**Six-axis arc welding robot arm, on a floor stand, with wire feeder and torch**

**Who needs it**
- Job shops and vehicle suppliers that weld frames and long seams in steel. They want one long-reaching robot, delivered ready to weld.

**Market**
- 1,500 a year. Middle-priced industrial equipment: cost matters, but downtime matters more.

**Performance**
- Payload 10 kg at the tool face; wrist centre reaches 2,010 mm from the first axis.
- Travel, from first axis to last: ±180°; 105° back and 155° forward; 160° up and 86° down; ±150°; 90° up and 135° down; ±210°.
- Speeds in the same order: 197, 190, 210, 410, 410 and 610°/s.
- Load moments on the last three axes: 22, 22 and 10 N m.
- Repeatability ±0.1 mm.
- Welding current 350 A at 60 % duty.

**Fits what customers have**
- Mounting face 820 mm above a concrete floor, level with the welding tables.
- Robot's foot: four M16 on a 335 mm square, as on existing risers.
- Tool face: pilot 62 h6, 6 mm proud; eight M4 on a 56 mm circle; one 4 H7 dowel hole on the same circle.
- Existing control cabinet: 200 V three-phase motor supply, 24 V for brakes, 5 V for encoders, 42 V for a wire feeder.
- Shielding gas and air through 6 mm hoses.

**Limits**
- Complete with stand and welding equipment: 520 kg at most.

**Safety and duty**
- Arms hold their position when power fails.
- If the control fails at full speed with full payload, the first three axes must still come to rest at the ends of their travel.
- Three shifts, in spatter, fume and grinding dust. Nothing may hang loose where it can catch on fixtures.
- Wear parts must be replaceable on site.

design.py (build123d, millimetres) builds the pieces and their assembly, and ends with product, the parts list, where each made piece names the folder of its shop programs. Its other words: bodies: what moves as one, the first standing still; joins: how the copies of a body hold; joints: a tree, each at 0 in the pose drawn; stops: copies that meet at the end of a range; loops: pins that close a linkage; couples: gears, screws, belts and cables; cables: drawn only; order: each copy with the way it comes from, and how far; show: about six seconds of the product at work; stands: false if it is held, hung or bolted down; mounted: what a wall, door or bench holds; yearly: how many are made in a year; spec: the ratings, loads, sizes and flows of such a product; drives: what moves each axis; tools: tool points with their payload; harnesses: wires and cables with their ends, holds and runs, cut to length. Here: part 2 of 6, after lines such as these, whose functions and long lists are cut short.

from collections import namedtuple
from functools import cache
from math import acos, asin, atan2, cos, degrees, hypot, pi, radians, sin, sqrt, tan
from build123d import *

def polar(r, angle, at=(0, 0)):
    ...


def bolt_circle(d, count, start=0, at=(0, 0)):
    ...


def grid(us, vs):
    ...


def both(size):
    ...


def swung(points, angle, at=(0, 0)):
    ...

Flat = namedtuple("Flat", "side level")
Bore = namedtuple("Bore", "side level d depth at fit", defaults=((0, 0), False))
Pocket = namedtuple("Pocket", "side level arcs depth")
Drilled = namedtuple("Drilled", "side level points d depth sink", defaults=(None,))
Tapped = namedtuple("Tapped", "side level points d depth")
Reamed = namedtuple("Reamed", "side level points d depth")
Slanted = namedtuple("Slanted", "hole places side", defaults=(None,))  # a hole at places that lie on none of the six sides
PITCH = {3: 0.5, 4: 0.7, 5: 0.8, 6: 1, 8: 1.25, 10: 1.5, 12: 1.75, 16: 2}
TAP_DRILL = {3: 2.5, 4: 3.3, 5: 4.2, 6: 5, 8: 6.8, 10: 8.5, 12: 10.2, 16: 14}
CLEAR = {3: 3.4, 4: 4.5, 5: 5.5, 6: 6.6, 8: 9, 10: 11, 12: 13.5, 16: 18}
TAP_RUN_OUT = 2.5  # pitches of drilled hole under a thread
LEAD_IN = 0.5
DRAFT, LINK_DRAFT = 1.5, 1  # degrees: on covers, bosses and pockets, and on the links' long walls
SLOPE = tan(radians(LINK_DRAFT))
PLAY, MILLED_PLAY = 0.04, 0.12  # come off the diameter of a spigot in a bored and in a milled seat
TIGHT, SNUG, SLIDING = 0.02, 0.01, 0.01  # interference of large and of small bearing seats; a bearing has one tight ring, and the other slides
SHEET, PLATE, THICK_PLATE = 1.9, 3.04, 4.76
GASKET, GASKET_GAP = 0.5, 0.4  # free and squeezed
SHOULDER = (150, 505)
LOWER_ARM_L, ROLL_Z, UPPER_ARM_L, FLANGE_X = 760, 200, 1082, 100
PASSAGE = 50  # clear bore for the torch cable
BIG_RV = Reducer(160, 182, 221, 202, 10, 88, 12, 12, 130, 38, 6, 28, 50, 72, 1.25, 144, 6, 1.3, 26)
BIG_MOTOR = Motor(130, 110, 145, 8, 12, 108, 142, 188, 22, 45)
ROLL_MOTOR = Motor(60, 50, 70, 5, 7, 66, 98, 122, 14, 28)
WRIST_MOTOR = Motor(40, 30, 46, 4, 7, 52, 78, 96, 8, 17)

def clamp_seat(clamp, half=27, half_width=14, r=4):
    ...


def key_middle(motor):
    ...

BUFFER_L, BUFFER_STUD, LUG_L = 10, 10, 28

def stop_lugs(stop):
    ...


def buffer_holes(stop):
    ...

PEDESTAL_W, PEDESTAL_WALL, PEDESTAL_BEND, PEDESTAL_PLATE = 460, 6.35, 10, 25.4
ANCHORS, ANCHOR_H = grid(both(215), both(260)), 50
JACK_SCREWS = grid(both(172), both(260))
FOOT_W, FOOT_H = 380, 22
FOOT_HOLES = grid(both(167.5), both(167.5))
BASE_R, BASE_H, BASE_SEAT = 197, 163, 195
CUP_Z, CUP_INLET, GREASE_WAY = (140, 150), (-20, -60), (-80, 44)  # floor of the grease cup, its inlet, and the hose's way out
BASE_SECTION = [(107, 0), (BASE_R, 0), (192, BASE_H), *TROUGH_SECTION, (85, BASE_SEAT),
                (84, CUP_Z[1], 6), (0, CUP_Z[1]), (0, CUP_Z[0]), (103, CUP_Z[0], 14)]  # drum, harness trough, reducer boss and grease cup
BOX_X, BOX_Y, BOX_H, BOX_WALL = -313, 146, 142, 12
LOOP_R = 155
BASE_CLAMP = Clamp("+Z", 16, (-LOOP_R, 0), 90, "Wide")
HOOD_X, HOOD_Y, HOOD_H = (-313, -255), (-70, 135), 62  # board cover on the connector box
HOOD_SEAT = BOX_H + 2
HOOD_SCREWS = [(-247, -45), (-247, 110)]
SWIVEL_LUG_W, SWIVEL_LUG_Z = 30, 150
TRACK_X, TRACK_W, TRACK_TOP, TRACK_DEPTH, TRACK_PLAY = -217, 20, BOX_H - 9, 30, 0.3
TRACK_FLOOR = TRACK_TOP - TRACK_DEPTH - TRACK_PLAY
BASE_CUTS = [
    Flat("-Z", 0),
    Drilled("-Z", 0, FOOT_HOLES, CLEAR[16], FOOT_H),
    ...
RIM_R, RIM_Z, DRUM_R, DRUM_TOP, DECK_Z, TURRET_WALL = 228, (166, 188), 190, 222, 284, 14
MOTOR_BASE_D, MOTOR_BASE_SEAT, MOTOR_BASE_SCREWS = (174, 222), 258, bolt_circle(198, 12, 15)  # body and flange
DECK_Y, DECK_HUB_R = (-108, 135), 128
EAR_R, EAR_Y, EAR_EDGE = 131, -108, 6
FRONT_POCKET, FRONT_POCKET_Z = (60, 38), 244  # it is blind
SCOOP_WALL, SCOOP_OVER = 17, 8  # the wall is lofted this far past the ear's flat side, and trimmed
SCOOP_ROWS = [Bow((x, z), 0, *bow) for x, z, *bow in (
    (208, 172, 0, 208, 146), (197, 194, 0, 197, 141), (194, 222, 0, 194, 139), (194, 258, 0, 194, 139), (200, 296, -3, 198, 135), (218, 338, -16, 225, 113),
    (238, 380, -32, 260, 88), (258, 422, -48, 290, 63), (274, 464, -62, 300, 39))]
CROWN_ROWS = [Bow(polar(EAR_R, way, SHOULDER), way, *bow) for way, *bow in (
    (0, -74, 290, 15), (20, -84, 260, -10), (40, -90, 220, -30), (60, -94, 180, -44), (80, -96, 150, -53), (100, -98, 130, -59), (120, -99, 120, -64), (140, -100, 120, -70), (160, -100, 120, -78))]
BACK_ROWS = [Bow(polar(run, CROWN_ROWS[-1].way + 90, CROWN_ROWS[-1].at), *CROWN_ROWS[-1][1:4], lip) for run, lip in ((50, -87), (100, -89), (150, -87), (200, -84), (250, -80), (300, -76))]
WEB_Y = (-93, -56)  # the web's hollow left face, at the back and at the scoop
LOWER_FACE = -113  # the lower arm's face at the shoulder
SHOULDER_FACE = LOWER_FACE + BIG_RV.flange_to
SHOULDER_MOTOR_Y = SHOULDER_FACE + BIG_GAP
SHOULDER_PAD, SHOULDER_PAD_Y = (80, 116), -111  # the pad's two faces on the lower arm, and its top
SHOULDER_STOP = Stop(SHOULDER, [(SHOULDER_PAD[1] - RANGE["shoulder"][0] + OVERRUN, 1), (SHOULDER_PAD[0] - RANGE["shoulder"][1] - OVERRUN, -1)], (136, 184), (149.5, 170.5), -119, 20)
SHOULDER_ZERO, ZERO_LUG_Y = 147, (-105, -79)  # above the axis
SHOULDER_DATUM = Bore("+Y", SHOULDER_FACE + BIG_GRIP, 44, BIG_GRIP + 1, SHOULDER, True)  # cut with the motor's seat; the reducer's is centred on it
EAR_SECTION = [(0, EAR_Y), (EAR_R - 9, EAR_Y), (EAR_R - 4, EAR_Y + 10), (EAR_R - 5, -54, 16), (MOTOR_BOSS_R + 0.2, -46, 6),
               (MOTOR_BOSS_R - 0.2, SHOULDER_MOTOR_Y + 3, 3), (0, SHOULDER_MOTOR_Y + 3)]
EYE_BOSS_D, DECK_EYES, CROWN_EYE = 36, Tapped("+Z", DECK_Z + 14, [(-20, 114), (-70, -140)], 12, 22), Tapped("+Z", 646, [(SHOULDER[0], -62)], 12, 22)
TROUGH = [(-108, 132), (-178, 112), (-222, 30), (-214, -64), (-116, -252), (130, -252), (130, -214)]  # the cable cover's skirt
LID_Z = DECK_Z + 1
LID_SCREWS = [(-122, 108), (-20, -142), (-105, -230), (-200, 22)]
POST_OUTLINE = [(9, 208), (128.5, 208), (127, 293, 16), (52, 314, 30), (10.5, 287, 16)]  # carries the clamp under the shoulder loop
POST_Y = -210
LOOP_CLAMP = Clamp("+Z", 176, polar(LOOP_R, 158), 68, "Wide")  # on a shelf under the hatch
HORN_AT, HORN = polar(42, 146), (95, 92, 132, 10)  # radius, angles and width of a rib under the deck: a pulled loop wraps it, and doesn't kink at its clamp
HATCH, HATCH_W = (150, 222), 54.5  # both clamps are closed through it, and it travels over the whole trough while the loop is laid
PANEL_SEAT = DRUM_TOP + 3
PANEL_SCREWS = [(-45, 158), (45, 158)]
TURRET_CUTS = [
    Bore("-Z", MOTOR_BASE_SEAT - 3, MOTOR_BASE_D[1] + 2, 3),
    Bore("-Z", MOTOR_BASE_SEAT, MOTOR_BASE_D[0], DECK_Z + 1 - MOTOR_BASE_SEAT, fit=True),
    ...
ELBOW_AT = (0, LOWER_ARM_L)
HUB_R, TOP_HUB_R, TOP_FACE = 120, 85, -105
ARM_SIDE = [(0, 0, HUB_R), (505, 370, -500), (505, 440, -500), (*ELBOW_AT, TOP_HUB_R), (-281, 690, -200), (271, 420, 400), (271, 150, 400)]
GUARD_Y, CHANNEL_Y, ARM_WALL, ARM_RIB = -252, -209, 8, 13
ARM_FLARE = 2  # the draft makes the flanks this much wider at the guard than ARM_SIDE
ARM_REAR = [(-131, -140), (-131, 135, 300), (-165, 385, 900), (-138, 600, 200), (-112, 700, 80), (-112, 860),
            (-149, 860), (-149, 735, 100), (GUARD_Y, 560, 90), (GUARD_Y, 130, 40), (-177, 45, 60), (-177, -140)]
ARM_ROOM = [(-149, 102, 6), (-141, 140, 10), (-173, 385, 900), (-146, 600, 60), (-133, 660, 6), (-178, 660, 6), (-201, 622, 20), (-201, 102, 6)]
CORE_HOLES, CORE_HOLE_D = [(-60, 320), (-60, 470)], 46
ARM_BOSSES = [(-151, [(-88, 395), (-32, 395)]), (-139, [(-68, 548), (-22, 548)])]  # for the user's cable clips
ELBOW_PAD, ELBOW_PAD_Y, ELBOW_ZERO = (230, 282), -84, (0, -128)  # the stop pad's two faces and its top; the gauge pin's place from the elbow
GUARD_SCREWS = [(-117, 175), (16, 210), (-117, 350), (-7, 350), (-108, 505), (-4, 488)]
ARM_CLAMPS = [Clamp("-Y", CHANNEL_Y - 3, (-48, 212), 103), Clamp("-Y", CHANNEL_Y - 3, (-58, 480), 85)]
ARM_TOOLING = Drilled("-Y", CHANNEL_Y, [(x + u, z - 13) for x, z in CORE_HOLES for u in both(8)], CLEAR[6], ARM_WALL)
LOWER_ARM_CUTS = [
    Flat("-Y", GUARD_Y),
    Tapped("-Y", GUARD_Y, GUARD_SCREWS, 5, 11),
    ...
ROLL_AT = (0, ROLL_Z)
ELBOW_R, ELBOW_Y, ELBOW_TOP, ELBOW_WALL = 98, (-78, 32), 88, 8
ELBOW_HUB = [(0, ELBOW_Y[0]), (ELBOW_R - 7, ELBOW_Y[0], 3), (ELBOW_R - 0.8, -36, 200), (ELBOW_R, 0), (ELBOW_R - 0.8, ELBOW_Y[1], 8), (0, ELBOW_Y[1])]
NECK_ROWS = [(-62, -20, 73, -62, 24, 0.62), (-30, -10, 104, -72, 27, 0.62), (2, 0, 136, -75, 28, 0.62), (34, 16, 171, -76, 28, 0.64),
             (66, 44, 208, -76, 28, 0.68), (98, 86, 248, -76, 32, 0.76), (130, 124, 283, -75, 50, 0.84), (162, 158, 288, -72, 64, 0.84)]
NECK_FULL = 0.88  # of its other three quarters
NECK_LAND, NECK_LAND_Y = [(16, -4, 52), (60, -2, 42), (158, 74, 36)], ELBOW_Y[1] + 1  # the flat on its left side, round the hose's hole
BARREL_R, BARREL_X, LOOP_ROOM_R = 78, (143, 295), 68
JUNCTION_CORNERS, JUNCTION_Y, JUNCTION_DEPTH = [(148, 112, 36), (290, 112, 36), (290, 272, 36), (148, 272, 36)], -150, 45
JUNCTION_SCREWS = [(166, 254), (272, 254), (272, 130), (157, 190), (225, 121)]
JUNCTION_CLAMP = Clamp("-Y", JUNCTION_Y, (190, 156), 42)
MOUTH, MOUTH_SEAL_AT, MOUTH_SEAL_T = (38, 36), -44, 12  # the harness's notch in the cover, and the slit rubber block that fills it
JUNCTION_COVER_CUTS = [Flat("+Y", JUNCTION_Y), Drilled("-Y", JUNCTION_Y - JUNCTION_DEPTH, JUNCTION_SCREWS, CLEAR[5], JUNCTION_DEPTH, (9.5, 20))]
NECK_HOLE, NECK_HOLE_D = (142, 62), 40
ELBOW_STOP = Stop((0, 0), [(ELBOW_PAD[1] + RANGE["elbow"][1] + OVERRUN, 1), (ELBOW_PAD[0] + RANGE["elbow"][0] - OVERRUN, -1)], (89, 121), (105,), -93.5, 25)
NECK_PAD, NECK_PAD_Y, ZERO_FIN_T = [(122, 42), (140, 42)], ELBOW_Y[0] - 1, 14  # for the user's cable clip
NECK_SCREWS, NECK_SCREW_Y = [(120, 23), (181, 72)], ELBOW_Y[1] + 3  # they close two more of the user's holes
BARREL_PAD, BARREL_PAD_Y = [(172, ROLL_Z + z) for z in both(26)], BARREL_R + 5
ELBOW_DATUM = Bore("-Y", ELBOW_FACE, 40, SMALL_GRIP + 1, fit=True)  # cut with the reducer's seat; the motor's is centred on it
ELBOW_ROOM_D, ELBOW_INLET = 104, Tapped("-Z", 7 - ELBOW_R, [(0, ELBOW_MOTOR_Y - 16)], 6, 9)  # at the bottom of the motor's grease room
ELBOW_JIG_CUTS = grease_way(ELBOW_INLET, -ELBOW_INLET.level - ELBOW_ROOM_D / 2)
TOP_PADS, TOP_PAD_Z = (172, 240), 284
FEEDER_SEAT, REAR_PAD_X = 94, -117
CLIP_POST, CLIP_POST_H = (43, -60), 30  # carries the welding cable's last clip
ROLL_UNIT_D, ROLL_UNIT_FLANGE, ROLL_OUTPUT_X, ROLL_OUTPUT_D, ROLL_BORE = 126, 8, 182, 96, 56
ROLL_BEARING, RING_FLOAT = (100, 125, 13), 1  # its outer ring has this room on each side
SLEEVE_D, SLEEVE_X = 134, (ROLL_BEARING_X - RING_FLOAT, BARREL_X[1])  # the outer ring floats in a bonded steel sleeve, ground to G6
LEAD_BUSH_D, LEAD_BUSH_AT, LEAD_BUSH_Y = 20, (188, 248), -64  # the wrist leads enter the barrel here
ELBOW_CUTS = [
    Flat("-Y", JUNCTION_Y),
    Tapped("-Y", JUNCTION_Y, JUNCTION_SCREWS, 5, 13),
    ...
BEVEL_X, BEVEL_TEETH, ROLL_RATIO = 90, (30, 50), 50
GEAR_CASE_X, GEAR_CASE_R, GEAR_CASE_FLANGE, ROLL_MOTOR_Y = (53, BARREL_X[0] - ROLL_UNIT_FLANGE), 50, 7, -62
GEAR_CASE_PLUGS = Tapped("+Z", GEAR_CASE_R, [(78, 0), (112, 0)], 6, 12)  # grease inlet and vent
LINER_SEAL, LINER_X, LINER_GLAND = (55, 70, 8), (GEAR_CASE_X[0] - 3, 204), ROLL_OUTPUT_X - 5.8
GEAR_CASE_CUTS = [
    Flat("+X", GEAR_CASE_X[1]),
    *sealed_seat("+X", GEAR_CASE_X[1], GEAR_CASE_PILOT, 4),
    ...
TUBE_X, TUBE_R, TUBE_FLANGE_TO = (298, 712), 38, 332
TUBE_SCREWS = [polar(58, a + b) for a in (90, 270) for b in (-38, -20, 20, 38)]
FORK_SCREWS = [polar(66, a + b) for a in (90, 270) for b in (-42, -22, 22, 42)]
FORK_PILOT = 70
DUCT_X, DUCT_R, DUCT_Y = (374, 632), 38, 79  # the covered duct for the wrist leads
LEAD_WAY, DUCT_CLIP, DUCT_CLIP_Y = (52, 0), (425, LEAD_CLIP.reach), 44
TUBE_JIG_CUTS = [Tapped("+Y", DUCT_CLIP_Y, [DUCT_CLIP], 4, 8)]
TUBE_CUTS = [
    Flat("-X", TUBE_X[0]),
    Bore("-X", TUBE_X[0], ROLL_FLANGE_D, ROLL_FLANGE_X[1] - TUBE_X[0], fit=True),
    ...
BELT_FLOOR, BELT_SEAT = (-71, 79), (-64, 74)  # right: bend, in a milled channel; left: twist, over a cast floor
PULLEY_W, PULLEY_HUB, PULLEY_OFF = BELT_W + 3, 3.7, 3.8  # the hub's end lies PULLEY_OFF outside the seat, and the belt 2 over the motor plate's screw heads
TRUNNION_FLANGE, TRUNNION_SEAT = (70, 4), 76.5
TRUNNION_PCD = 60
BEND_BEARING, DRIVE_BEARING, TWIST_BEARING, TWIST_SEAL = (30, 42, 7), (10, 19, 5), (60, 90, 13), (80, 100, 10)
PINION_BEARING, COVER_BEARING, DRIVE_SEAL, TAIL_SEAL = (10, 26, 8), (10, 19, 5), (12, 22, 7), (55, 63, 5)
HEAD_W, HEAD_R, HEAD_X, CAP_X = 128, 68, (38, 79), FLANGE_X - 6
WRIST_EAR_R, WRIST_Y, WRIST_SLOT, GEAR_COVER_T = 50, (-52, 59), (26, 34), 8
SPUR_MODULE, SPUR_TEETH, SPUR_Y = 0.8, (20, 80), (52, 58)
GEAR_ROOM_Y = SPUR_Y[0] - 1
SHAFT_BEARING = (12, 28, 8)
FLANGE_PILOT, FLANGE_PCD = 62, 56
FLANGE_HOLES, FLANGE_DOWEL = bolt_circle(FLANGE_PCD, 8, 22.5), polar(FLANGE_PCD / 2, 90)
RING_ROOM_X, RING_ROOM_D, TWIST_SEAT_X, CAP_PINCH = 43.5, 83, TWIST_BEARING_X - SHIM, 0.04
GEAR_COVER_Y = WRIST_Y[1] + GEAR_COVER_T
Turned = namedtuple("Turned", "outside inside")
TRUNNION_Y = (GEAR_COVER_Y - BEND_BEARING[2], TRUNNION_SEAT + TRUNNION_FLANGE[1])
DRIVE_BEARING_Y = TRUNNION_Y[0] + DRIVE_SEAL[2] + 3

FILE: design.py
TRUNNION = Turned(
    [(BEND_BEARING[0] - SLIDING, TRUNNION_Y[0], GEAR_COVER_Y), (BEND_BEARING[0] + 4 - PLAY, GEAR_COVER_Y, TRUNNION_SEAT), (TRUNNION_FLANGE[0], TRUNNION_SEAT, TRUNNION_Y[1])],
    [(DRIVE_SEAL[1], TRUNNION_Y[0], TRUNNION_Y[0] + DRIVE_SEAL[2]), (17, TRUNNION_Y[0] + DRIVE_SEAL[2], DRIVE_BEARING_Y), (DRIVE_BEARING[1] + SLIDING, DRIVE_BEARING_Y, TRUNNION_Y[1])])
TRUNNION_CUTS = [Drilled("+Z", TRUNNION_Y[1], bolt_circle(TRUNNION_PCD, 4), CLEAR[4], TRUNNION_FLANGE[1])]
PULLEY_BORE, PULLEY_KEY_AT = WRIST_MOTOR.shaft, key_middle(WRIST_MOTOR)
TWIST_PULLEY_Y = BELT_SEAT[1] + PULLEY_OFF
TWIST_SHAFT = Turned(  # the drive bearing locates it, and its inner end floats
    [(SHAFT_BEARING[0] - SLIDING, GEAR_ROOM_Y - SHAFT_BEARING[2], GEAR_ROOM_Y + 0.3), (13.5, GEAR_ROOM_Y + 0.3, SPUR_Y[0]), (SPUR_MODULE * (SPUR_TEETH[0] + 2), *SPUR_Y),
     (DRIVE_SEAL[0], SPUR_Y[1], DRIVE_BEARING_Y), (DRIVE_BEARING[0] + SNUG, DRIVE_BEARING_Y, TWIST_PULLEY_Y),
     (PULLEY_BORE - TIGHT, TWIST_PULLEY_Y, TWIST_PULLEY_Y + PULLEY_HUB + PULLEY_W)], [])
TWIST_WHEEL = Turned([(14.6, GEAR_ROOM_Y, SPUR_Y[0]), (SPUR_MODULE * (SPUR_TEETH[1] + 2), *SPUR_Y), (12.8, SPUR_Y[1], WRIST_Y[1])], [(PINION_BEARING[0], GEAR_ROOM_Y, WRIST_Y[1])])
WHEEL_KEY = (3, 8)
TOOL_FLANGE = Turned(
    [(TAIL_SEAL[0], WRIST_SLOT[1] + 1, RING_ROOM_X + 2), (TWIST_BEARING[0] + TIGHT, RING_ROOM_X + 2, HEAD_X[1] + 2), (70, HEAD_X[1] + 2, HEAD_X[1] + 4),
     (TWIST_SEAL[0], HEAD_X[1] + 4, CAP_X), (FLANGE_PILOT - 0.01, CAP_X, FLANGE_X)], [(PASSAGE, WRIST_SLOT[1] + 1, FLANGE_X)])
TOOL_FLANGE_CUTS = [Tapped("+Z", FLANGE_X, FLANGE_HOLES, 4, 8), Reamed("+Z", FLANGE_X, [FLANGE_DOWEL], 4, 6)]
LINER = Turned([(LINER_SEAL[0] + 2 * TIGHT, *LINER_X)], [(PASSAGE, *LINER_X)])
BEARING_SLEEVE = Turned([(SLEEVE_D - MILLED_PLAY, *SLEEVE_X)], [(ROLL_BEARING[1] + 2 * SLIDING, *SLEEVE_X)])
PILOT_RING = Turned([(FORK_PILOT - PLAY, -4.9, 4.9)], [(PASSAGE + 4, -4.9, 4.9)])
SENSOR_X, SENSOR_D, SENSOR_SCREWS = (112, 147), 86, bolt_circle(74, 4)
TORCH_PILOT, TORCH_SCREWS, TORCH_GRIP, TORCH_DOWEL = 36, bolt_circle(62, 4, 45), 8, (0, -26)  # the dowel clocks the torch's bent neck
NECK_WAY = -90
COUPLING_X = SENSOR_X[1] - 12  # the cable's front end; the torch turns on it, and takes its current through a contact band
TORCH_COUPLING = Turned([(24, COUPLING_X, COUPLING_X + 20), (30, COUPLING_X + 20, COUPLING_X + 28), (20, COUPLING_X + 28, COUPLING_X + 60)], [])
TORCH_ADAPTER = Turned([(88, CAP_X + 1, SENSOR_X[0])], [(FLANGE_PILOT + 0.03, CAP_X + 1, FLANGE_X), (44, FLANGE_X, SENSOR_X[0])])
TORCH_ADAPTER_CUTS = [Drilled("+Z", SENSOR_X[0], FLANGE_HOLES, CLEAR[4], 12, (8, 6)), Tapped("+Z", SENSOR_X[0], SENSOR_SCREWS, 5, 12), Reamed("+Z", SENSOR_X[0], [FLANGE_DOWEL], 4, 13)]
NECK_X, NECK_BEND, NOZZLE_L, STICK_OUT = (245, 290), 22, 70, 12
POINTER = Turned([(28, 0, 26), (24, 26, 50)], [])  # the torch's tip is checked against it
POINTER_CUTS = [Tapped("-Z", 0, [(0, 0)], 6, 12)]
BEVEL_HUBS = [(ROLL_MOTOR.shaft, 30, 58.5, 51), (ROLL_BORE, 80, 40, 34)]  # bore, hub, end and set screw, from the apex
RING_SET_SCREW = 22.5

# ---------------------------------------------------------------- sheet pieces: a bent one follows a path, with the metal on its left

Bent = namedtuple("Bent", "axis path t r")
SHELL = Bent("Z", [(-PEDESTAL_W / 2, 0), (-PEDESTAL_W / 2, -PEDESTAL_W / 2), (PEDESTAL_W / 2, -PEDESTAL_W / 2), (PEDESTAL_W / 2, 0)], PEDESTAL_WALL, PEDESTAL_BEND)
FLOOR_DUCT_H, FLOOR_DUCT_SLOT = 62, [(*p, 24) for p in bolt_circle(70, 2, 90)]
FLOOR_DUCT, FLOOR_DUCT_X, FLOOR_DUCT_HOLE = Bent("X", [(40, 0), (40, FLOOR_DUCT_H), (-245, FLOOR_DUCT_H), (-245, 0)], THICK_PLATE, 6), (233, 476), (300, -150)
FLOOR_DUCT_SCREWS = grid([241], (15, -220))  # its end lies on the floor plate
# The cable guard's front stands outside the energy chain's circle, and its sides end under the chain's anchor
CABLE_GUARD_Y, GUARD_LUG_Z, GUARD_LUG_HOLE = (-212, 140), (300, 690), 26
CABLE_GUARD = Bent("Z", [(232, CABLE_GUARD_Y[1]), (560, CABLE_GUARD_Y[1]), (560, CABLE_GUARD_Y[0]), (232, CABLE_GUARD_Y[0])], SHEET, 5)
CABLE_GUARD_SIDE = [(230, FLOOR_DUCT_H + 10), (570, FLOOR_DUCT_H + 10), (570, 840), (440, 840, 20), (390, 745, 20), (230, 745)]
CABLE_GUARD_SCREWS = grid([PEDESTAL_W / 2 + GUARD_LUG_HOLE], GUARD_LUG_Z)
GUARD_LUG_CUTS = [Tapped("+Z", PEDESTAL_WALL, [(GUARD_LUG_HOLE, 0)], 6, 9)]
SKIRT = Bent("Z", TROUGH[::-1], SHEET, 5)
SKIRT_Y, SKIRT_CLIPS = TROUGH[4][1], [(-92, 268), (60, 272)]  # for the welding cable
LID = [*[(*p, 5) for p in TROUGH[:-1]], (TROUGH[-1][0], -246), (50, -246, 4), (50, POST_Y - 5), (8, POST_Y - 5, 2), (8, -112, 2), (-49, -112, 4), (-49, -161, 20), (-91, -161, 20), (-96, -60, 20), (-96, 112, 6)]
LID_WAY = (-160, -24)  # the leads of swivel and shoulder come up here
PANEL_Y, PANEL_TOP, PANEL_T = 180, 598, 6.35
PANEL = Bent("X", [(141, PANEL_SEAT), (PANEL_Y, PANEL_SEAT), (PANEL_Y, PANEL_TOP - PANEL_T), (240, PANEL_TOP - PANEL_T)], PANEL_T, 8)
PANEL_OUTLINE = [(-60, 200), (134, 200), (134, 296, 8), (168, 304, 12), (186, 440, 40), (186, 620), (140, 620), (140, 562, 30), (122, 524, 14), (58, 524, 24), (22, 470, 30), (22, 264, 10), (-60, 264, 10)]
PANEL_WINDOW = [(52, 264, 8), (104, 264, 8), (104, 294, 8), (52, 294, 8)]  # between its two legs
GAS_UNIT_SCREWS, POINTER_AT = [(152, 500), (70, 496), (152, 330), (40, 424)], (162, 222)
GAS_PLATE, GAS_PLATE_Y = [(30, 300, 6), (146, 300, 6), (163, 322, 8), (163, 512, 8), (60, 512, 12), (30, 466, 12)], PANEL_Y + 6
GAS_HEAD_X, GAS_HEAD_Y, GAS_HEAD_Z = (52, 134), 234, (434, 470)
FILTER_AT, REGULATOR_AT, REGULATOR_L = (112, 212), (80, 452), 130
METER_Y, METER_PIPES = (218, 254), [(80, 412), (112, 322)]
METER_BODY, METER_HEAD = [(82, 304, 7), (122, 308, 7), (106, 392, 7), (69, 388, 7)], [(66, 394, 7), (97, 397, 7), (95, 428, 7), (62, 426, 7)]
MANIFOLD_Y, MANIFOLD_POSTS, MANIFOLD_PORT_X, MANIFOLD_PORTS = (216, 232), [(50, 309), (44, 390)], -24, (322, 350)
MANIFOLD_FRAME = [(64, 301, 4), (2, 299, 8), (-2, 358, 30), (-14, 396, 5), (18, 403, 4), (20, 318, 6), (64, 317, 4)]
MANIFOLD_GUSSET = [(10, 362), (54, 372, 6), (54, 406, 6), (10, 400)]
# All pins of the energy chain point at one place on the swivel's axis, so its runs lie on two cones and its bend rolls round at half the turret's angle.
CHAIN_Z, CHAIN_R, CHAIN_H, CHAIN_CHEEK, CHAIN_PIN = 126, (360, 430), 46, 4, 15
CHAIN_LINKS, CHAIN_STEP, CHAIN_BEND_AT = (8, 5, 9), 11, 62  # links in lower run, bend and upper run; degrees a link, and where the bend begins
CHAIN_MID, CHAIN_PLAY = sum(CHAIN_R) / 2, 0.3
CHAIN_SWING = (-42, 3.7)  # from link to link: into the bend, and back to the stop
CHAIN_EYE, CHAIN_STOP = 17, 15  # the radius of a link's ends, and the height of their stop corners
CHAIN_CONE = degrees(atan2(sin(radians(CHAIN_STEP / 2)), sin(radians(90 / CHAIN_LINKS[1]))))
LINK_HALF = degrees(asin(cos(radians(CHAIN_CONE)) * sin(radians(CHAIN_STEP / 2))))
CHAIN_ENDS = [CHAIN_BEND_AT + CHAIN_STEP * links for links in CHAIN_LINKS[::2]]
CHAIN_SEAT, CHAIN_SCREWS, CHAIN_TIE = 172, [(345, 0), (385, 0)], 34  # of the end brackets: face, inserts, and the cable tie's place
REST_W, REST_L, FOOT_REST_L = 60, 190, 120
REST_Y, GLIDE_RESTS, GLIDE_Z = 182, (170, -60), -24.2
REST_HOLES = [(-x - PEDESTAL_W / 2, REST_Y - y) for x, y in swung(CHAIN_SCREWS, CHAIN_ENDS[0])]
CARRIER_WAY = 127  # the chain carrier leaves the turret's rim between two of its holes
CARRIER = Bent("Y", [(198, RIM_Z[1]), (244, RIM_Z[1]), (244, CHAIN_Z + CHAIN_SEAT), (395, CHAIN_Z + CHAIN_SEAT)], 4.76, 6)
# An arm on the carrier takes the welding cable's pull, 13 diameters past the chain's last pin, so that the cable leaves the chain in an easy curve
RELIEF_AT, RELIEF_WAY = polar(360, 30), 132
RELIEF_OUTLINE = [(*CHAIN_SCREWS[0], 12), (*CHAIN_SCREWS[1], 12), (*RELIEF_AT, 12)]
RELIEF_CUTS = [Tapped("+Z", CARRIER.t, [RELIEF_AT], 5, 8)]
FEEDER_Z, FEEDER_W, FEEDER_SCREWS = FEEDER_SEAT + PLATE, 180, grid((-235, -165), both(50))
FEEDER_DRIVE_SCREWS, FEEDER_KNOB_AT = grid((-106,), (-48, 32)), (-92, 143)
FEEDER_WALL, FEEDER_FLOOR, FEEDER_EAVES, FEEDER_RIDGE = 3, FEEDER_Z + 6, (70, 288), (12, 338)
FEEDER_SIDE = [(-264, FEEDER_Z), (-108, FEEDER_Z), (-120, 215), (-108, 314), (-130, 342), (-276, 342), (-319, 318)]
FEEDER_GABLE = [(FEEDER_W / 2, FEEDER_Z, 4), (FEEDER_W / 2, 240, 20), (*FEEDER_EAVES, 8), (*FEEDER_RIDGE, 8)]  # its left half
FEEDER_WINDOW, FEEDER_WINDOW_X, FEEDER_GRIP = (76, 58), -205, [(-244, 215), (-186, 215)]
FEEDER_ROOF = Plane((FEEDER_WINDOW_X, *((a + b) / 2 for a, b in zip(FEEDER_EAVES, FEEDER_RIDGE))), (1, 0, 0), (0, FEEDER_RIDGE[1] - FEEDER_EAVES[1], FEEDER_EAVES[0] - FEEDER_RIDGE[0])).location
BULKHEAD_X, BULKHEAD_Y = (-106, -98), (-70, 52)
FEED_ROLL_D, FEED_ROLL_W, FEED_ROLL_X = 30, 12, (-228, -182)
FEED_ROLLS = grid(FEED_ROLL_X, [ROLL_Z + way * (FEED_ROLL_D + 0.4) / 2 for way in both(1)])
FEEDER_VALVE_SCREWS, OUTLET_THREAD = [(61, 260), (0, 310)], (24, 1.5)
FEED_MOTOR_AT, FEEDER_LATCH_AT, FEEDER_INLET_SEAT = (-44, 246), (-102, 211), -300
BRACKET_Y = (-80, 84)
FEEDER_BRACKET = Bent("X", [(BRACKET_Y[1], -44), (BRACKET_Y[1], FEEDER_Z), (BRACKET_Y[0], FEEDER_Z), (BRACKET_Y[0], -44)], PLATE, 3)
TRUSS = [(-290, 110), (-290, 76, 6), (-242, -30, 6), (-119, -44), (-119, 110)]
TRUSS_WINDOWS = [[(-268, 70, 4), (-232, -10, 4), (-226, 70, 4)], [(-212, 70, 4), (-216, -12, 4), (-152, -20, 4), (-152, 70, 4)]]
FEEDER_STAY = Bent("Z", [(-148, BRACKET_Y[0] + PLATE), (REAR_PAD_X, BRACKET_Y[0] + PLATE), (REAR_PAD_X, BRACKET_Y[1] - PLATE), (-148, BRACKET_Y[1] - PLATE)], PLATE, 3)
PLATE_X = BOX_X - GASKET_GAP - THICK_PLATE  # the connector plate's outer face
POWER_SOCKETS, POWER_SOCKET_PITCH = [(110, 71), (56, 71)], 88  # encoders, motors
SIGNAL_CONTACTS = [(3, grid((-9, -3, 3, 9), range(-27, 28, 6)))]
MOTOR_CONTACTS = [(5.5, grid((-9, 0, 9), range(-29, 4, 8))), (2.8, grid(range(-10, 11, 5), range(10, 31, 5)))]  # 15 of 40 A and 25 of 10 A
FEEDER_SOCKET, SPARE_PORT, EARTH_STUD, GAS_INLETS = (6, 105), (-4, 58), (22, 26), [(-116, 112), (-116, 82)]
BLANK_AT, BLANK_SIZE = [(-60, 100), (-64, 42)], (62, 48)  # covers over the ports for options
BLANK_SCREWS = grid(both(25), both(18))
GREASE_INLET, UNION_HEAD, UNION_L = (-116, 40), 8, 26  # for the swivel's reducer
CONNECTOR_PLATE_CUTS = [Tapped("+Z", THICK_PLATE, [p for at in POWER_SOCKETS for p in bolt_circle(POWER_SOCKET_PITCH, 2, 90, at)] + [p for at in BLANK_AT for p in swung(BLANK_SCREWS, 0, at)], 4, 7),
                        Tapped("+Z", THICK_PLATE, [EARTH_STUD], 5, 7)]
TOP_PLATE_T = 25
FLOOR_PLATE_CUTS = [Drilled("+Z", PEDESTAL_PLATE, ANCHORS, CLEAR[16], PEDESTAL_PLATE), Tapped("+Z", PEDESTAL_PLATE, JACK_SCREWS, 16, 30), Tapped("+Z", PEDESTAL_PLATE, FLOOR_DUCT_SCREWS, 6, 12)]
TOP_PLATE_CUTS = [Tapped("+Z", TOP_PLATE_T, FOOT_HOLES, 16, 29)]
REST_CUTS = [Tapped("+Z", PEDESTAL_WALL, REST_HOLES, 6, 9)]
PANEL_CUTS = [Tapped("+Y", PANEL_Y, GAS_UNIT_SCREWS, 5, 9), Drilled("-Z", PANEL_SEAT, PANEL_SCREWS, CLEAR[8], PANEL_T)]
WIRE_INLET_X, FEEDER_OUTLET_X, FEEDER_PORT_X = -375, -30, -72
FEEDER_PORTS = [(28, 150), (38, 262), (14, 266), (-12, 140)]  # control, gas, air, welding current
HOOD_CUTS = [Flat("-Z", HOOD_SEAT), Drilled("-Z", HOOD_SEAT, HOOD_SCREWS, CLEAR[5], 5)]

# ---------------------------------------------------------------- sketches and features


def point(side, level, u=0, v=0):
    return Vector({"X": (level, u, v), "Y": (u, level, v), "Z": (u, v, level)}[side[-1]])


def outward(side):
    return point(side, -1 if side[0] == "-" else 1)


def spot(side, level, at=(0, 0), turn=0):
    """A place on a face: z points out of it, and x lies `turn` degrees from u toward v."""
    return Plane(point(side, level, *at), point(side, 0, *polar(1, turn)), outward(side)).location


def tangents(arcs):
    """Where the straight runs leave and meet the arcs (u, v, r), which go round anticlockwise; r < 0 is hollow, r = 0 a corner."""
    runs = []
    for (u, v, r), (u2, v2, r2) in zip(arcs, arcs[1:] + arcs[:1]):
        normal = degrees(atan2(v2 - v, u2 - u) - acos((r - r2) / hypot(u2 - u, v2 - v)))
        runs.append((polar(r, normal, (u, v)), polar(r2, normal, (u2, v2)), normal))
    return runs


def contour(arcs, grow=0):
    """The sketch bounded by these arcs and the tangents between them."""
    arcs = [(u, v, r + grow) for u, v, r in arcs]
    runs = tangents(arcs)
    with BuildSketch() as sketch:
        with BuildLine():
            for (u, v, r), (_, start, before), (end, onward, after) in zip(arcs, runs[-1:] + runs, runs):
                if r:
                    turn = (after - before) % 360 if r > 0 else -((before - after) % 360)
                    ThreePointArc(start, polar(r, before + turn / 2, (u, v)), end)
                Line(end, onward)
        make_face()
    return sketch.sketch


def corner_arcs(corners):
    """The arcs of a polygon whose corners are (u, v) or (u, v, radius)."""
    if sum(a[0] * b[1] - a[1] * b[0] for a, b in zip(corners, corners[1:] + corners[:1])) < 0:
        corners = corners[::-1]
    arcs = []
    for a, b, c in zip(corners[-1:] + corners, corners, corners[1:] + corners[:1]):
        come, go = degrees(atan2(b[1] - a[1], b[0] - a[0])), degrees(atan2(c[1] - b[1], c[0] - b[0]))
        turn = (go - come + 180) % 360 - 180
        r = (b[2] if turn > 0 else -b[2]) if len(b) > 2 else 0
        arcs.append((*polar(r / cos(radians(turn / 2)), come + turn / 2 + 90, b), r))
    return arcs


def polygon(corners):
    return contour(corner_arcs(corners))


def rect(u0, u1, v0, v1, r=0):
    return polygon([(u0, v0, r), (u1, v0, r), (u1, v1, r), (u0, v1, r)])


def discs(d, points=((0, 0),)):
    with BuildSketch() as sketch:
        with Locations(*points):
            Circle(d / 2)
    return sketch.sketch


def slot(a, b, r):
    return contour([(*a, r), (*b, r)])


def arc_slot(r, start, end, width):
    with BuildSketch() as sketch:
        with BuildLine(mode=Mode.PRIVATE):
            arc = CenterArc((0, 0), r, start, end - start)
        SlotArc(arc, width)
    return sketch.sketch


def hexagon(across):
    return polygon(bolt_circle(across / cos(pi / 6), 6))


def across(axis, level):
    return {"X": Plane.YZ.offset(level), "Y": Plane.XZ.offset(-level), "Z": Plane.XY.offset(level)}[axis]


def pad(sketch, axis, start, end, edge=0, mode=Mode.ADD, draft=0):
    """Extrudes a sketch from one level to another; `edge` rounds the far end, or (near, far) both, and `draft` narrows it."""
    with BuildPart() as feature:
        way = point(axis, end - start).normalized()
        extrude([face if face.normal_at().dot(way) > 0 else -face for face in (across(axis, start) * sketch).faces()], amount=abs(end - start), taper=draft)
        for level, r in zip((start, end), edge if isinstance(edge, tuple) else (0, edge)):
            if r:
                fillet(edges_at(feature, axis, level), r)
    add(feature.part, mode=mode)


def cut(sketch, axis, start, end, edge=0, draft=0):
    pad(sketch, axis, start, end, edge, Mode.SUBTRACT, draft)


def keep(sketch, axis, start, end, edge=0, draft=0):
    pad(sketch, axis, start, end, edge, Mode.INTERSECT, draft)


def parted(sketch, axis, start, end, edges=(0, 0), mode=Mode.ADD, parting=0):
    """A cast prism: it has the sketch's size at the parting, and narrows toward both ends."""
    with BuildPart() as feature:
        for level, edge in zip((start, end), edges):
            pad(sketch, axis, parting, level, edge, draft=LINK_DRAFT)
    add(feature.part, mode=mode)


def parted_rect(u0, u1, v0, v1, r, parting=0):
    """A rectangle whose upright sides lean in from the parting, at v = parting."""
    def side(u, way):
        return [(u + way * SLOPE * abs(v - parting), v, r * (v != parting)) for v in sorted({v0, parting, v1})]

    return polygon(side(u1, -1) + side(u0, 1)[::-1])


def spin(section, at=Location(), mode=Mode.ADD):
    """Revolves a section of corners (r, z) or (r, z, radius) about the z axis of a place, or of each of several."""
    with BuildPart() as feature:
        revolve(Plane.XZ * polygon(section), axis=Axis.Z)
    add([place * feature.part for place in (at if isinstance(at, list) else [at])], mode=mode)


def edges_at(builder, axis, level):
    way = point(axis, 1)
    return [e for e in builder.edges() if all(abs((e @ t).dot(way) - level) < 1e-4 for t in (0, 0.4, 1))]


def hole_section(f):
    """The section of a bore or hole, with its mouth at z = 0."""
    r, above = f.d / 2, 0.5
    if isinstance(f, Bore):
        mouth = [(r, -LEAD_IN), (r + LEAD_IN, 0), (r + LEAD_IN, above)] if f.fit else [(r, above)]
        return [(0, above), (0, -f.depth), (r, -f.depth), *mouth]
    if isinstance(f, Tapped):
        core, floor = TAP_DRILL[f.d] / 2, f.depth + TAP_RUN_OUT * PITCH[f.d]
        return [(0, above), (0, -floor - core * tan(radians(20))), (core, -floor), (core, -f.depth), (r, -f.depth), (r, above)]
    if isinstance(f, Reamed):
        return [(0, above), (0, -f.depth - 1 - (r - 0.1) * tan(radians(20))), (r - 0.1, -f.depth - 1), (r - 0.1, -f.depth), (r, -f.depth), (r, above)]
    mouth = [(r, -f.sink[1]), (f.sink[0] / 2, -f.sink[1]), (f.sink[0] / 2, above)] if f.sink else [(r, above)]
    return [(0, above), (0, -f.depth - 0.5), (r, -f.depth - 0.5), *mouth]


def machine(features):
    """Cuts the bores, pockets and holes of a list. Its flats lie as drawn: the foundry adds their stock."""
    for f in features:
        if isinstance(f, Pocket):
            sign = -1 if f.side[0] == "-" else 1
            cut(contour(f.arcs), f.side[1], f.level + sign * 0.5, f.level - sign * f.depth)
        elif isinstance(f, Slanted):
            spin(hole_section(f.hole), f.places, Mode.SUBTRACT)
        elif not isinstance(f, Flat):
            spin(hole_section(f), [spot(f.side, f.level, p) for p in ([f.at] if isinstance(f, Bore) else f.points)], Mode.SUBTRACT)


def cutters(f):
    if isinstance(f, Pocket):
        sign = sum(outward(f.side))
        with BuildPart() as pocket:
            pad(contour(f.arcs), f.side[1], f.level + sign * 0.5, f.level - sign * f.depth)
        return [pocket.part]
    hole, places = f[:2] if isinstance(f, Slanted) else (f, [spot(f.side, f.level, p) for p in ([f.at] if isinstance(f, Bore) else f.points)])
    cutter = spun(hole_section(hole))
    return [place * cutter for place in places]


def machined(blank, features):
    """A casting, less all its bores, pockets and holes."""
    with BuildPart() as piece:
        add(blank)
        add([cutter for f in features if not isinstance(f, Flat) for cutter in cutters(f)], mode=Mode.SUBTRACT)
    return piece.part


# ---------------------------------------------------------------- castings


def base_casting():
    """It parts under the foot."""
    with BuildPart() as base:
        pad(rect(*both(FOOT_W / 2), *both(FOOT_W / 2), 22), "Z", 0, FOOT_H, 3, draft=DRAFT)
        pad(rect(-30, 30, -201, 201, 4), "Z", 0, FOOT_H - 1, draft=DRAFT)  # locating pads
        pad(rect(0, 201, -30, 30, 4), "Z", 0, FOOT_H - 1, draft=DRAFT)
        pad(parted_rect(*both(BOX_Y + SLOPE * BOX_H), 0, BOX_H, 6), "X", -100, BOX_X)
        pad(rect(BOX_X, -240, HOOD_Y[0] - 2, HOOD_Y[1] + 2), "Z", BOX_H - 2, HOOD_SEAT)
        cut(parted_rect(*both(BOX_Y - BOX_WALL + 1), BOX_WALL, BOX_H - BOX_WALL, 12, BOX_H / 2), "X", BOX_X, -100)
        cut(discs(2 * 188), "Z", 0, BASE_H)
        spin(BASE_SECTION)
        cut(parted_rect(-122, 60, 13, 91, 14, BOX_H / 2), "X", -215, -128)  # the harness goes in through this window
        cut(discs(24, [GREASE_WAY]), "X", -40, -110, draft=LINK_DRAFT)
        pad(rect(-188, -116, -14, 14), "Z", 6, BASE_CLAMP.level, draft=DRAFT)
        pad(rect(TRACK_X - 25, TRACK_X + 27, *both(BOX_Y - 4)), "Z", BOX_H - 8, TRACK_FLOOR - 10, draft=DRAFT)  # the stop's beam runs from wall to wall
        for way in (-1, 1):  # the foot stands on its corners
            cut(rect(-98, 98, way * 174, way * 210, 8), "Z", 0, 5, draft=DRAFT)
    return base.part


def make_base():
    return machined(base_casting(), BASE_CUTS)


def bow_point(row, y):
    """Where the middle of the wall passes this y: how far out from the crest, and y."""
    return sqrt((row.r - SCOOP_WALL / 2) ** 2 - (y - row.crest) ** 2) - row.r, y


def bow_plane(row):
    return Plane(point("Y", 0, *row.at), point("Y", 0, *polar(1, row.way)), point("Y", 0, *polar(1, row.way + 90)))


def bow_section(row):
    start, end = EAR_Y - SCOOP_OVER, row.lip - SCOOP_WALL / 2
    with BuildSketch() as sketch:
        with BuildLine(mode=Mode.PRIVATE):
            middle = ThreePointArc(*(bow_point(row, y) for y in (start, (start + end) / 2, end)))
        outer, inner = ([middle @ t + (middle % t).rotate(Axis.Z, way) * SCOOP_WALL / 2 for t in (0, 0.5, 1)] for way in both(90))
        with BuildLine():
            ThreePointArc(*outer)
            ThreePointArc(outer[-1], middle @ 1 + (middle % 1) * SCOOP_WALL / 2, inner[-1])
            ThreePointArc(*inner[::-1])
            Line(inner[0], outer[0])
        make_face()
    return bow_plane(row) * sketch.sketch


def web_section(row):
    """From inside the back's bead to inside the scoop."""
    (x, z), way = CROWN_ROWS[-1][:2]
    back = x - (row.at[1] - z) * tan(radians(way)) + SCOOP_WALL / 2 - row.at[0]
    with BuildSketch() as sketch:
        with BuildLine():
            Polyline((back, WEB_Y[0]), (back, EAR_Y - 2), bow_point(row, EAR_Y - 2), bow_point(row, WEB_Y[1]))
            TangentArc((back, WEB_Y[0]), bow_point(row, WEB_Y[1]), tangent=(1, 0))
        make_face()
    return bow_plane(row) * sketch.sketch


def stop_rib(stop):
    """One curved rib backs the buffers of both ends."""
    reach = 2 * stop.span[1]
    faces = [swung([(r, way * BUFFER_L) for r in (reach / 6, reach)], angle) for angle, way in stop.ends]
    with BuildSketch() as sketch:
        Circle(stop.span[1])
        Circle(EAR_R - 3, mode=Mode.SUBTRACT)
        add(polygon(faces[0] + faces[1][::-1]), mode=Mode.INTERSECT)
        fillet(sketch.vertices(), 3)
    return Pos(*stop.at) * sketch.sketch

def turret_ear():
    with BuildPart() as wall:
        loft([bow_section(row) for row in SCOOP_ROWS + CROWN_ROWS + BACK_ROWS])
        split(bisect_by=across("Y", EAR_Y), keep=Keep.BOTTOM)
        fillet(max(edges_at(wall, "Y", EAR_Y), key=lambda e: e.length), EAR_EDGE)
    with BuildPart() as web:
        loft([web_section(row) for row in SCOOP_ROWS[3:] + CROWN_ROWS[:1]])
        split(bisect_by=across("Y", EAR_Y), keep=Keep.BOTTOM)
    with BuildPart() as ear:
        spin(EAR_SECTION, spot("+Y", 0, SHOULDER, -90))
        pad(contour([(SHOULDER[0] - 22, 622, 2), (SHOULDER[0] + 22, 622, 2), (*polar(SHOULDER_ZERO, 90, SHOULDER), 10)]), "Y", *ZERO_LUG_Y, 1.5, draft=LINK_DRAFT)  # lug for the gauge pin
        pad(discs(EYE_BOSS_D, CROWN_EYE.points), "Z", CROWN_EYE.level - 46, CROWN_EYE.level, 4)
        add(web.part)
        pad(stop_rib(SHOULDER_STOP), "Y", EAR_Y + 8, SHOULDER_STOP.y - SHOULDER_STOP.d / 2, 2)
        add(wall.part)
        cut(discs(BIG_RV.flange + 8, [SHOULDER]), "Y", EAR_Y, SHOULDER_FACE - BIG_RV.pilot, 4, LINK_DRAFT)
    return ear.part


def turret_casting():
    """It parts under the rim."""
    ceiling, (x, y) = DRUM_TOP - TURRET_WALL, DECK_EYES.points[1]
    with BuildPart() as deck:
        pad(discs(2 * DRUM_R - 2), "Z", ceiling - 12, DECK_Z, draft=LINK_DRAFT)
        keep(contour([(0, 0, DECK_HUB_R), (75, DECK_Y[0] - 22, -20), (200, DECK_Y[0] - 2, 0), (200, DECK_Y[1] + 2, 0), (-74, DECK_Y[1] - 23, 25)]), "Z", ceiling - 12, DECK_Z, 10, LINK_DRAFT)
    with BuildPart() as room:
        pad(discs(2 * (DRUM_R - TURRET_WALL)), "Z", RIM_Z[0], DECK_Z - TURRET_WALL, 6, draft=LINK_DRAFT)
        keep(rect(20, 200, DECK_Y[0] + TURRET_WALL, DECK_Y[1] - TURRET_WALL), "Z", RIM_Z[0], DECK_Z, draft=LINK_DRAFT)
        cut(discs(2 * DECK_HUB_R), "Z", DECK_Z, RIM_Z[0], draft=LINK_DRAFT)
        cut(rect(100, 200, *both(FRONT_POCKET[0] / 2 + 9)), "Z", DECK_Z, FRONT_POCKET_Z - FRONT_POCKET[1] / 2 - 8, 6, LINK_DRAFT)  # walls and floor shut the front pocket off from the harness
        spin([(0, RIM_Z[0]), (183, RIM_Z[0]), (181, ceiling, 16), (117, ceiling, 4), (116, MOTOR_BASE_SEAT - 3, 3), (0, MOTOR_BASE_SEAT - 3)])
    with BuildPart() as post:
        pad(polygon(POST_OUTLINE), "Y", DECK_Y[0] + 4, POST_Y - 5)
        keep(rect(-50, 200, POST_Y - 4, 0), "Z", ceiling, 320, draft=LINK_DRAFT)
    with BuildPart() as post_room:
        pad(polygon([(20, 190), (118, 190), (116, 284, 6), (54, 300, 6), (22, 280, 6)]), "Y", -120, POST_Y)
        keep(rect(0, 150, POST_Y + 17, -131), "Z", 190, 310, draft=LINK_DRAFT)
    with BuildPart() as turret:
        spin([(0, RIM_Z[0]), (RIM_R, RIM_Z[0]), (RIM_R - 0.5, RIM_Z[1], 6), (DRUM_R + 3, RIM_Z[1], 5), (DRUM_R + 1, DRUM_TOP, 22), (0, DRUM_TOP)])
        add(deck.part)
        pad(polygon([(*p, 12) for p in TROUGH[:-1]] + [(TROUGH[-1][0], -100), (0, 0)]), "Z", ceiling, DRUM_TOP - 1, draft=DRAFT)  # the trough's floor
        add(post.part)
        add(post_room.part, mode=Mode.SUBTRACT)
        pad(discs(22, LID_SCREWS), "Z", ceiling + 2, LID_Z, draft=LINK_DRAFT)
        pad(slot(*PANEL_SCREWS, 14), "Z", ceiling + 2, PANEL_SEAT, draft=DRAFT)
        pad(rect(206, RIM_R - 1, *both(SWIVEL_LUG_W / 2), 4), "Z", RIM_Z[0] + 2, SWIVEL_LUG_Z, 2, draft=LINK_DRAFT)
        pad(slot((x, y), (x, y + 40), EYE_BOSS_D / 2 + 2), "Z", ceiling + 2, DECK_Z - 3, draft=LINK_DRAFT)
        pad(discs(EYE_BOSS_D, DECK_EYES.points), "Z", DECK_Z - 8, DECK_EYES.level, 4, draft=DRAFT)
        add(turret_ear())
        add(room.part, mode=Mode.SUBTRACT)
        pad(Pos(*HORN_AT) * arc_slot(*HORN), "Z", ceiling + 5, LOOP_CLAMP.level + 1, 3, draft=LINK_DRAFT)
        cut(arc_slot(LOOP_R, *HATCH, HATCH_W), "Z", LOOP_CLAMP.level, DRUM_TOP + 1, draft=LINK_DRAFT)
        pad(contour(clamp_seat(LOOP_CLAMP, 31)), "Z", RIM_Z[0], LOOP_CLAMP.level, draft=DRAFT)
        cut(discs(MOTOR_BASE_D[0] - 7), "Z", DRUM_TOP, DECK_Z + 1, draft=LINK_DRAFT)
        cut(polygon([(*p, 14) for p in bolt_circle(sqrt(2) * (BIG_MOTOR.side + 3), 4)]), "Z", DECK_Z, 700)  # the swivel motor's way in
        cut(discs(SHOULDER_DATUM.d - 6, [SHOULDER]), "Y", SHOULDER_MOTOR_Y + 3, EAR_Y, draft=LINK_DRAFT)
        cut(Pos(0, FRONT_POCKET_Z) * centred(FRONT_POCKET, 12), "X", DRUM_R + 8, DECK_HUB_R, 5, 2 * DRAFT)  # its floor falls outward
    return turret.part


def make_turret():
    return machined(turret_casting(), [*TURRET_CUTS, buffer_holes(SHOULDER_STOP)])


def stop_pad(stop, faces, *tail):
    """Its two faces are radial."""
    inner, outer = stop.span
    first, last = faces
    return polygon([(*polar(inner, first), 3), (*polar(outer, first), 3), *tail, (*polar(outer, last), 3), (*polar(inner, last), 3), (*polar(inner + 3, (first + last) / 2), 40)])


def lower_arm_casting():
    """It parts at the guard's seat."""
    with BuildPart() as room:
        pad(contour(ARM_SIDE, ARM_FLARE - ARM_WALL), "Y", GUARD_Y - 5, -100, draft=LINK_DRAFT)
        keep(polygon(ARM_ROOM), "X", -200, 200)
    with BuildPart() as channel:
        pad(contour(ARM_SIDE, ARM_FLARE - ARM_RIB), "Y", GUARD_Y - 5, CHANNEL_Y, 6, draft=DRAFT)
        cut(discs(20, GUARD_SCREWS), "Y", CHANNEL_Y, GUARD_Y - 5, draft=DRAFT)
        for clamp in ARM_CLAMPS:
            cut(contour(clamp_seat(clamp)), "Y", CHANNEL_Y, clamp.level)
    with BuildPart() as arm:
        pad(contour(ARM_SIDE, ARM_FLARE), "Y", GUARD_Y - 5, -100, draft=LINK_DRAFT)
        keep(polygon(ARM_REAR), "X", -200, 200)
        for way, r in ((1, 12), (-1, 6)):  # the long edges, toward the middle plane and away from it
            flanks = {e for f in arm.faces() if abs(f.normal_at().Y - SLOPE) < 1e-3 for e in f.edges()}
            fillet([e for f in arm.faces() if way * f.normal_at().Y > 0.1 for e in f.edges() if e in flanks], r)
        pad(discs(2 * HUB_R - 3), "Y", -150, LOWER_FACE + 3, draft=LINK_DRAFT)
        pad(discs(2 * TOP_HUB_R - 3, [ELBOW_AT]), "Y", -134, TOP_FACE + 3, draft=LINK_DRAFT)
        pad(stop_pad(SHOULDER_STOP, SHOULDER_PAD), "Y", -142, SHOULDER_PAD_Y, 1.5, draft=LINK_DRAFT)
        pad(Pos(*ELBOW_AT) * stop_pad(ELBOW_STOP, ELBOW_PAD, (-28, -138, 8), (18, -139, 8)), "Y", -142, ELBOW_PAD_Y, 1.5, draft=LINK_DRAFT)
        pad(Pos(*ELBOW_AT) * rect(-24, 14, -158, -130, 8), "Y", -142, ELBOW_PAD_Y - 10, 1.5, draft=LINK_DRAFT)
        for y, points in ARM_BOSSES:
            pad(discs(20, points), "Y", y - 14, y, 2, draft=DRAFT)
        add(room.part, mode=Mode.SUBTRACT)
        add(channel.part, mode=Mode.SUBTRACT)
        cut(discs(CORE_HOLE_D, CORE_HOLES), "Y", -180, -140, draft=LINK_DRAFT)
        cut(discs(172), "Y", LOWER_FACE + 3, -164, 8, DRAFT)  # grease rooms
        cut(discs(126, [ELBOW_AT]), "Y", TOP_FACE + 3, -141, 5, DRAFT)
    return arm.part


def make_lower_arm():
    return machined(lower_arm_casting(), [ARM_TOOLING, *LOWER_ARM_CUTS])


def neck_section(u0, u1, v0, v1, keel):
    """It is longest on the parting, at v = 0, and leans in from there with the draft."""
    middle = (u0 + u1) / 2
    with BuildSketch() as sketch:
        with BuildLine():
            for u, v, way, full in ((u1, v1, 1, NECK_FULL), (u0, v1, -1, NECK_FULL), (u0, v0, 1, NECK_FULL), (u1, v0, -1, keel)):
                lean = 2 * SLOPE * full * abs(v) * (1 if u < middle else -1)
                Bezier(*[(u, 0), (u + lean, full * v), (middle + full * (u - middle), v), (middle, v)][::way])
        make_face()
    return sketch.sketch


def elbow_neck(wall=0):
    """With a wall: the room inside it. Back and front slant, so that a level cut through them is wider."""
    with BuildPart() as neck:
        loft([across("Z", z) * neck_section(back + 1.5 * wall, front - 1.5 * wall, right + wall, left - wall, keel) for z, back, front, right, left, keel in NECK_ROWS])
    return neck.part


def elbow_casting():
    """It parts in the middle plane."""
    roll_axis, box = spot("+X", 0, ROLL_AT), corner_arcs(JUNCTION_CORNERS)
    with BuildPart() as rooms:  # neck and junction box
        add(elbow_neck(ELBOW_WALL))
        cut(discs(2 * ELBOW_R + 2), "Y", *ELBOW_Y, draft=LINK_DRAFT)
        pad(contour(box, -ELBOW_WALL - SLOPE * (JUNCTION_Y + 42)), "Y", -42, JUNCTION_Y, draft=LINK_DRAFT)
        cut(discs(2 * LOOP_ROOM_R + 12, [ROLL_AT]), "X", 100, 300)
        cut(discs(2 * BARREL_R + 30, [ROLL_AT]), "X", 100, BARREL_X[0] + 22, 6)
        cut(discs(15, JUNCTION_SCREWS), "Y", JUNCTION_Y, JUNCTION_Y + 24, 4)
        cut(slot(LEAD_BUSH_AT, polar(20, 90, LEAD_BUSH_AT), 15.5), "Y", -30, LEAD_BUSH_Y, draft=LINK_DRAFT)
        cut(polygon([(140, 105), (236, 105), (214, 156), (184, 188), (140, 200)]), "Y", JUNCTION_Y, JUNCTION_Y + 12)  # shelf for the clamp
    with BuildPart() as elbow:
        spin(ELBOW_HUB, spot("+Y", 0, turn=30))
        keep(Rot(0, 0, 90) * parted_rect(-2 * ELBOW_R, ELBOW_TOP, -100, 100, 0), "X", *both(2 * ELBOW_R))  # flat under the feeder's bracket
        add(elbow_neck())
        pad(contour(NECK_LAND), "Y", 4, NECK_LAND_Y, 8, draft=2 * DRAFT)
        cut(discs(2 * BARREL_R + 18, [ROLL_AT]), "X", 50, BARREL_X[0] + 4)  # clears the roll gear case
        spin([(0, BARREL_X[0] - 3), (BARREL_R, BARREL_X[0] - 3), (BARREL_R + 2, 220, 500), (BARREL_R, BARREL_X[1]), (0, BARREL_X[1])], roll_axis)
        pad(contour(box, -SLOPE * JUNCTION_Y), "Y", 0, JUNCTION_Y, draft=LINK_DRAFT)
        for x in TOP_PADS:
            pad(contour([(x, -45, 11), (x + 12, 0, 0), (x, 45, 11), (x - 12, 0, 0)]), "Z", 240, TOP_PAD_Z)
        pad(rect(-36, CLIP_POST[0] + 8, -68, -12, 8), "Z", 80, FEEDER_SEAT, draft=DRAFT)
        pad(slot((-25, -36), (-25, 36), 13.5), "X", -85, REAR_PAD_X, draft=LINK_DRAFT)
        pad(slot(*NECK_PAD, 10), "Y", ELBOW_Y[0] + 30, NECK_PAD_Y, draft=DRAFT)
        pad(discs(16, NECK_SCREWS), "Y", ELBOW_Y[1] - 10, NECK_SCREW_Y, draft=DRAFT)
        pad(slot(*BARREL_PAD, 9), "Y", 64, BARREL_PAD_Y, 2, draft=DRAFT)
        pad(contour([(0, -64, 26), (*ELBOW_ZERO, 9)]), "Y", ELBOW_Y[0] + ZERO_FIN_T, ELBOW_Y[0], draft=DRAFT)
        for lug in stop_lugs(ELBOW_STOP):
            pad(lug, "Y", ELBOW_Y[0] + 24, ELBOW_STOP.y - ELBOW_STOP.d / 2 - 1)
        pad(discs(NECK_HOLE_D + 18, [NECK_HOLE]), "Y", ELBOW_Y[1] - 6, ELBOW_Y[1] + 3, 2, draft=DRAFT)
        add(rooms.part, mode=Mode.SUBTRACT)
        spin([(0, 130), (58, 130), (58, 180), (LOOP_ROOM_R, 180, 6), (LOOP_ROOM_R, 276, 6), (58, 276), (58, 300), (0, 300)], roll_axis, Mode.SUBTRACT)
        cut(discs(NECK_HOLE_D + 10, [NECK_HOLE]), "Y", 10, ELBOW_Y[1] - ELBOW_WALL, draft=LINK_DRAFT)  # the grommet's inner seat
        cut(discs(NECK_HOLE_D - 4, [NECK_HOLE]), "Y", 10, ELBOW_Y[1] + 4, draft=LINK_DRAFT)
        cut(discs(ELBOW_DATUM.d - 5), "Y", *ELBOW_Y, draft=LINK_DRAFT)
        cut(discs(18, ELBOW_INLET.points), "Z", -ELBOW_R, ELBOW_INLET.level, 2, 2 * DRAFT)
    return elbow.part


def make_elbow_housing():
    return machined(elbow_casting(), [*ELBOW_CUTS, *ELBOW_JIG_CUTS, buffer_holes(ELBOW_STOP)])


def gear_case_casting():
    """It parts in the plane of its two axes."""
    rear, front = GEAR_CASE_X
    neck = front - GEAR_CASE_FLANGE
    with BuildPart() as motor_boss:
        pad(parted_rect(BEVEL_X - 31.5, front - 1, -31, 31, 5), "Y", -20, ROLL_MOTOR_Y - 4)
        keep(parted_rect(ROLL_MOTOR_Y - 3, 0, -40, 40, 0), "X", rear, front)
    with BuildPart() as case:
        spin([(0, rear), (GEAR_CASE_R - 2, rear, 5), (GEAR_CASE_R, neck - 4, 5), (BARREL_R, neck - 0.5, 2), (BARREL_R, front), (0, front)], spot("+X", 0))
        add(motor_boss.part)
        spin([(0, rear), (28, rear), (28, rear + 10), (41, rear + 11, 3), (43, front), (0, front)], spot("+X", 0), Mode.SUBTRACT)
    return case.part


def make_roll_gear_case():
    return machined(gear_case_casting(), [*GEAR_CASE_CUTS, GEAR_CASE_PLUGS])


def junction_cover_casting():
    top = JUNCTION_Y - JUNCTION_DEPTH
    with BuildPart() as cover:
        pad(contour(corner_arcs(JUNCTION_CORNERS), -1), "Y", JUNCTION_Y, top, 16, draft=DRAFT)
        cut(contour(corner_arcs(JUNCTION_CORNERS), -5), "Y", JUNCTION_Y, top + 4, 12, DRAFT)
        pad(discs(15, JUNCTION_SCREWS), "Y", JUNCTION_Y, top + 3)
        keep(contour(corner_arcs(JUNCTION_CORNERS), -1), "Y", JUNCTION_Y, top, 16, draft=DRAFT)
        cut(slot(JUNCTION_CLAMP.at, polar(-90, JUNCTION_CLAMP.way, JUNCTION_CLAMP.at), MOUTH[0] / 2), "Y", JUNCTION_Y, JUNCTION_Y - MOUTH[1], 8)
    return cover.part


def make_junction_cover():
    return machined(junction_cover_casting(), JUNCTION_COVER_CUTS)


def tube_casting():
    """It parts in the level plane through its axis."""
    start, end = TUBE_X
    with BuildPart() as tube:
        pad(polygon([(start + 10, BARREL_R), (start + 10, -76), (348, -76, 30), (430, -47, 300), (540, -36), (end - 6, -30), (end - 6, BARREL_R)]), "Y", -9, 9)  # spine and keel
        keep(parted_rect(-8, 8, 2 - BARREL_R, BARREL_R - 2, 5), "X", start, end)
        pad(parted_rect(-BARREL_R + 1, BARREL_R - 6, -26, 16, 12), "X", start + 10, end - 6)  # side ribs
        keep(discs(2 * BARREL_R - 1), "X", start, end)
        spin([(0, start), (BARREL_R, start), (BARREL_R, TUBE_FLANGE_TO - 1, 3), (TUBE_R + 4, TUBE_FLANGE_TO + 3, 6), (TUBE_R, 560, 900), (TUBE_R + 2, 668, 70),
              (BARREL_R, end - 10, 3), (BARREL_R, end), (0, end)], spot("+X", 0))
        pad(rect(start + 2, start + 14, -10, 10, 4), "Z", BARREL_R - 4, BARREL_R + 8, 3, draft=DRAFT)  # lug on the flange's crown
        pad(slot((DUCT_X[0], 0), (DUCT_X[1], 0), DUCT_R), "Y", 22, DUCT_Y, (12, 0))
        cut(slot((DUCT_X[0], 0), (DUCT_X[1], 0), DUCT_R - 12.5), "Y", DUCT_Y, 36, 8, LINK_DRAFT)
        cut(discs(PASSAGE + 8), "X", start, end)
        cut(discs(22, [(45, 0)]), "X", start, DUCT_X[0])  # the leads' ways
        pad(discs(14, [DUCT_CLIP]), "Y", 34, DUCT_CLIP_Y, draft=DRAFT)
        cut(discs(22, [LEAD_WAY]), "X", DUCT_X[1], end)
        for points, seat, way in ((TUBE_SCREWS, TUBE_FLANGE_TO, 8), (FORK_SCREWS, end - 13, -47)):  # scallops for the screws' heads
            for y, z in points:
                cut(contour([(y, z, 7), (y, 1.8 * z, 8)]), "X", seat, seat + way)
    return tube.part


def make_arm_tube():
    return machined(tube_casting(), TUBE_CUTS + TUBE_JIG_CUTS)
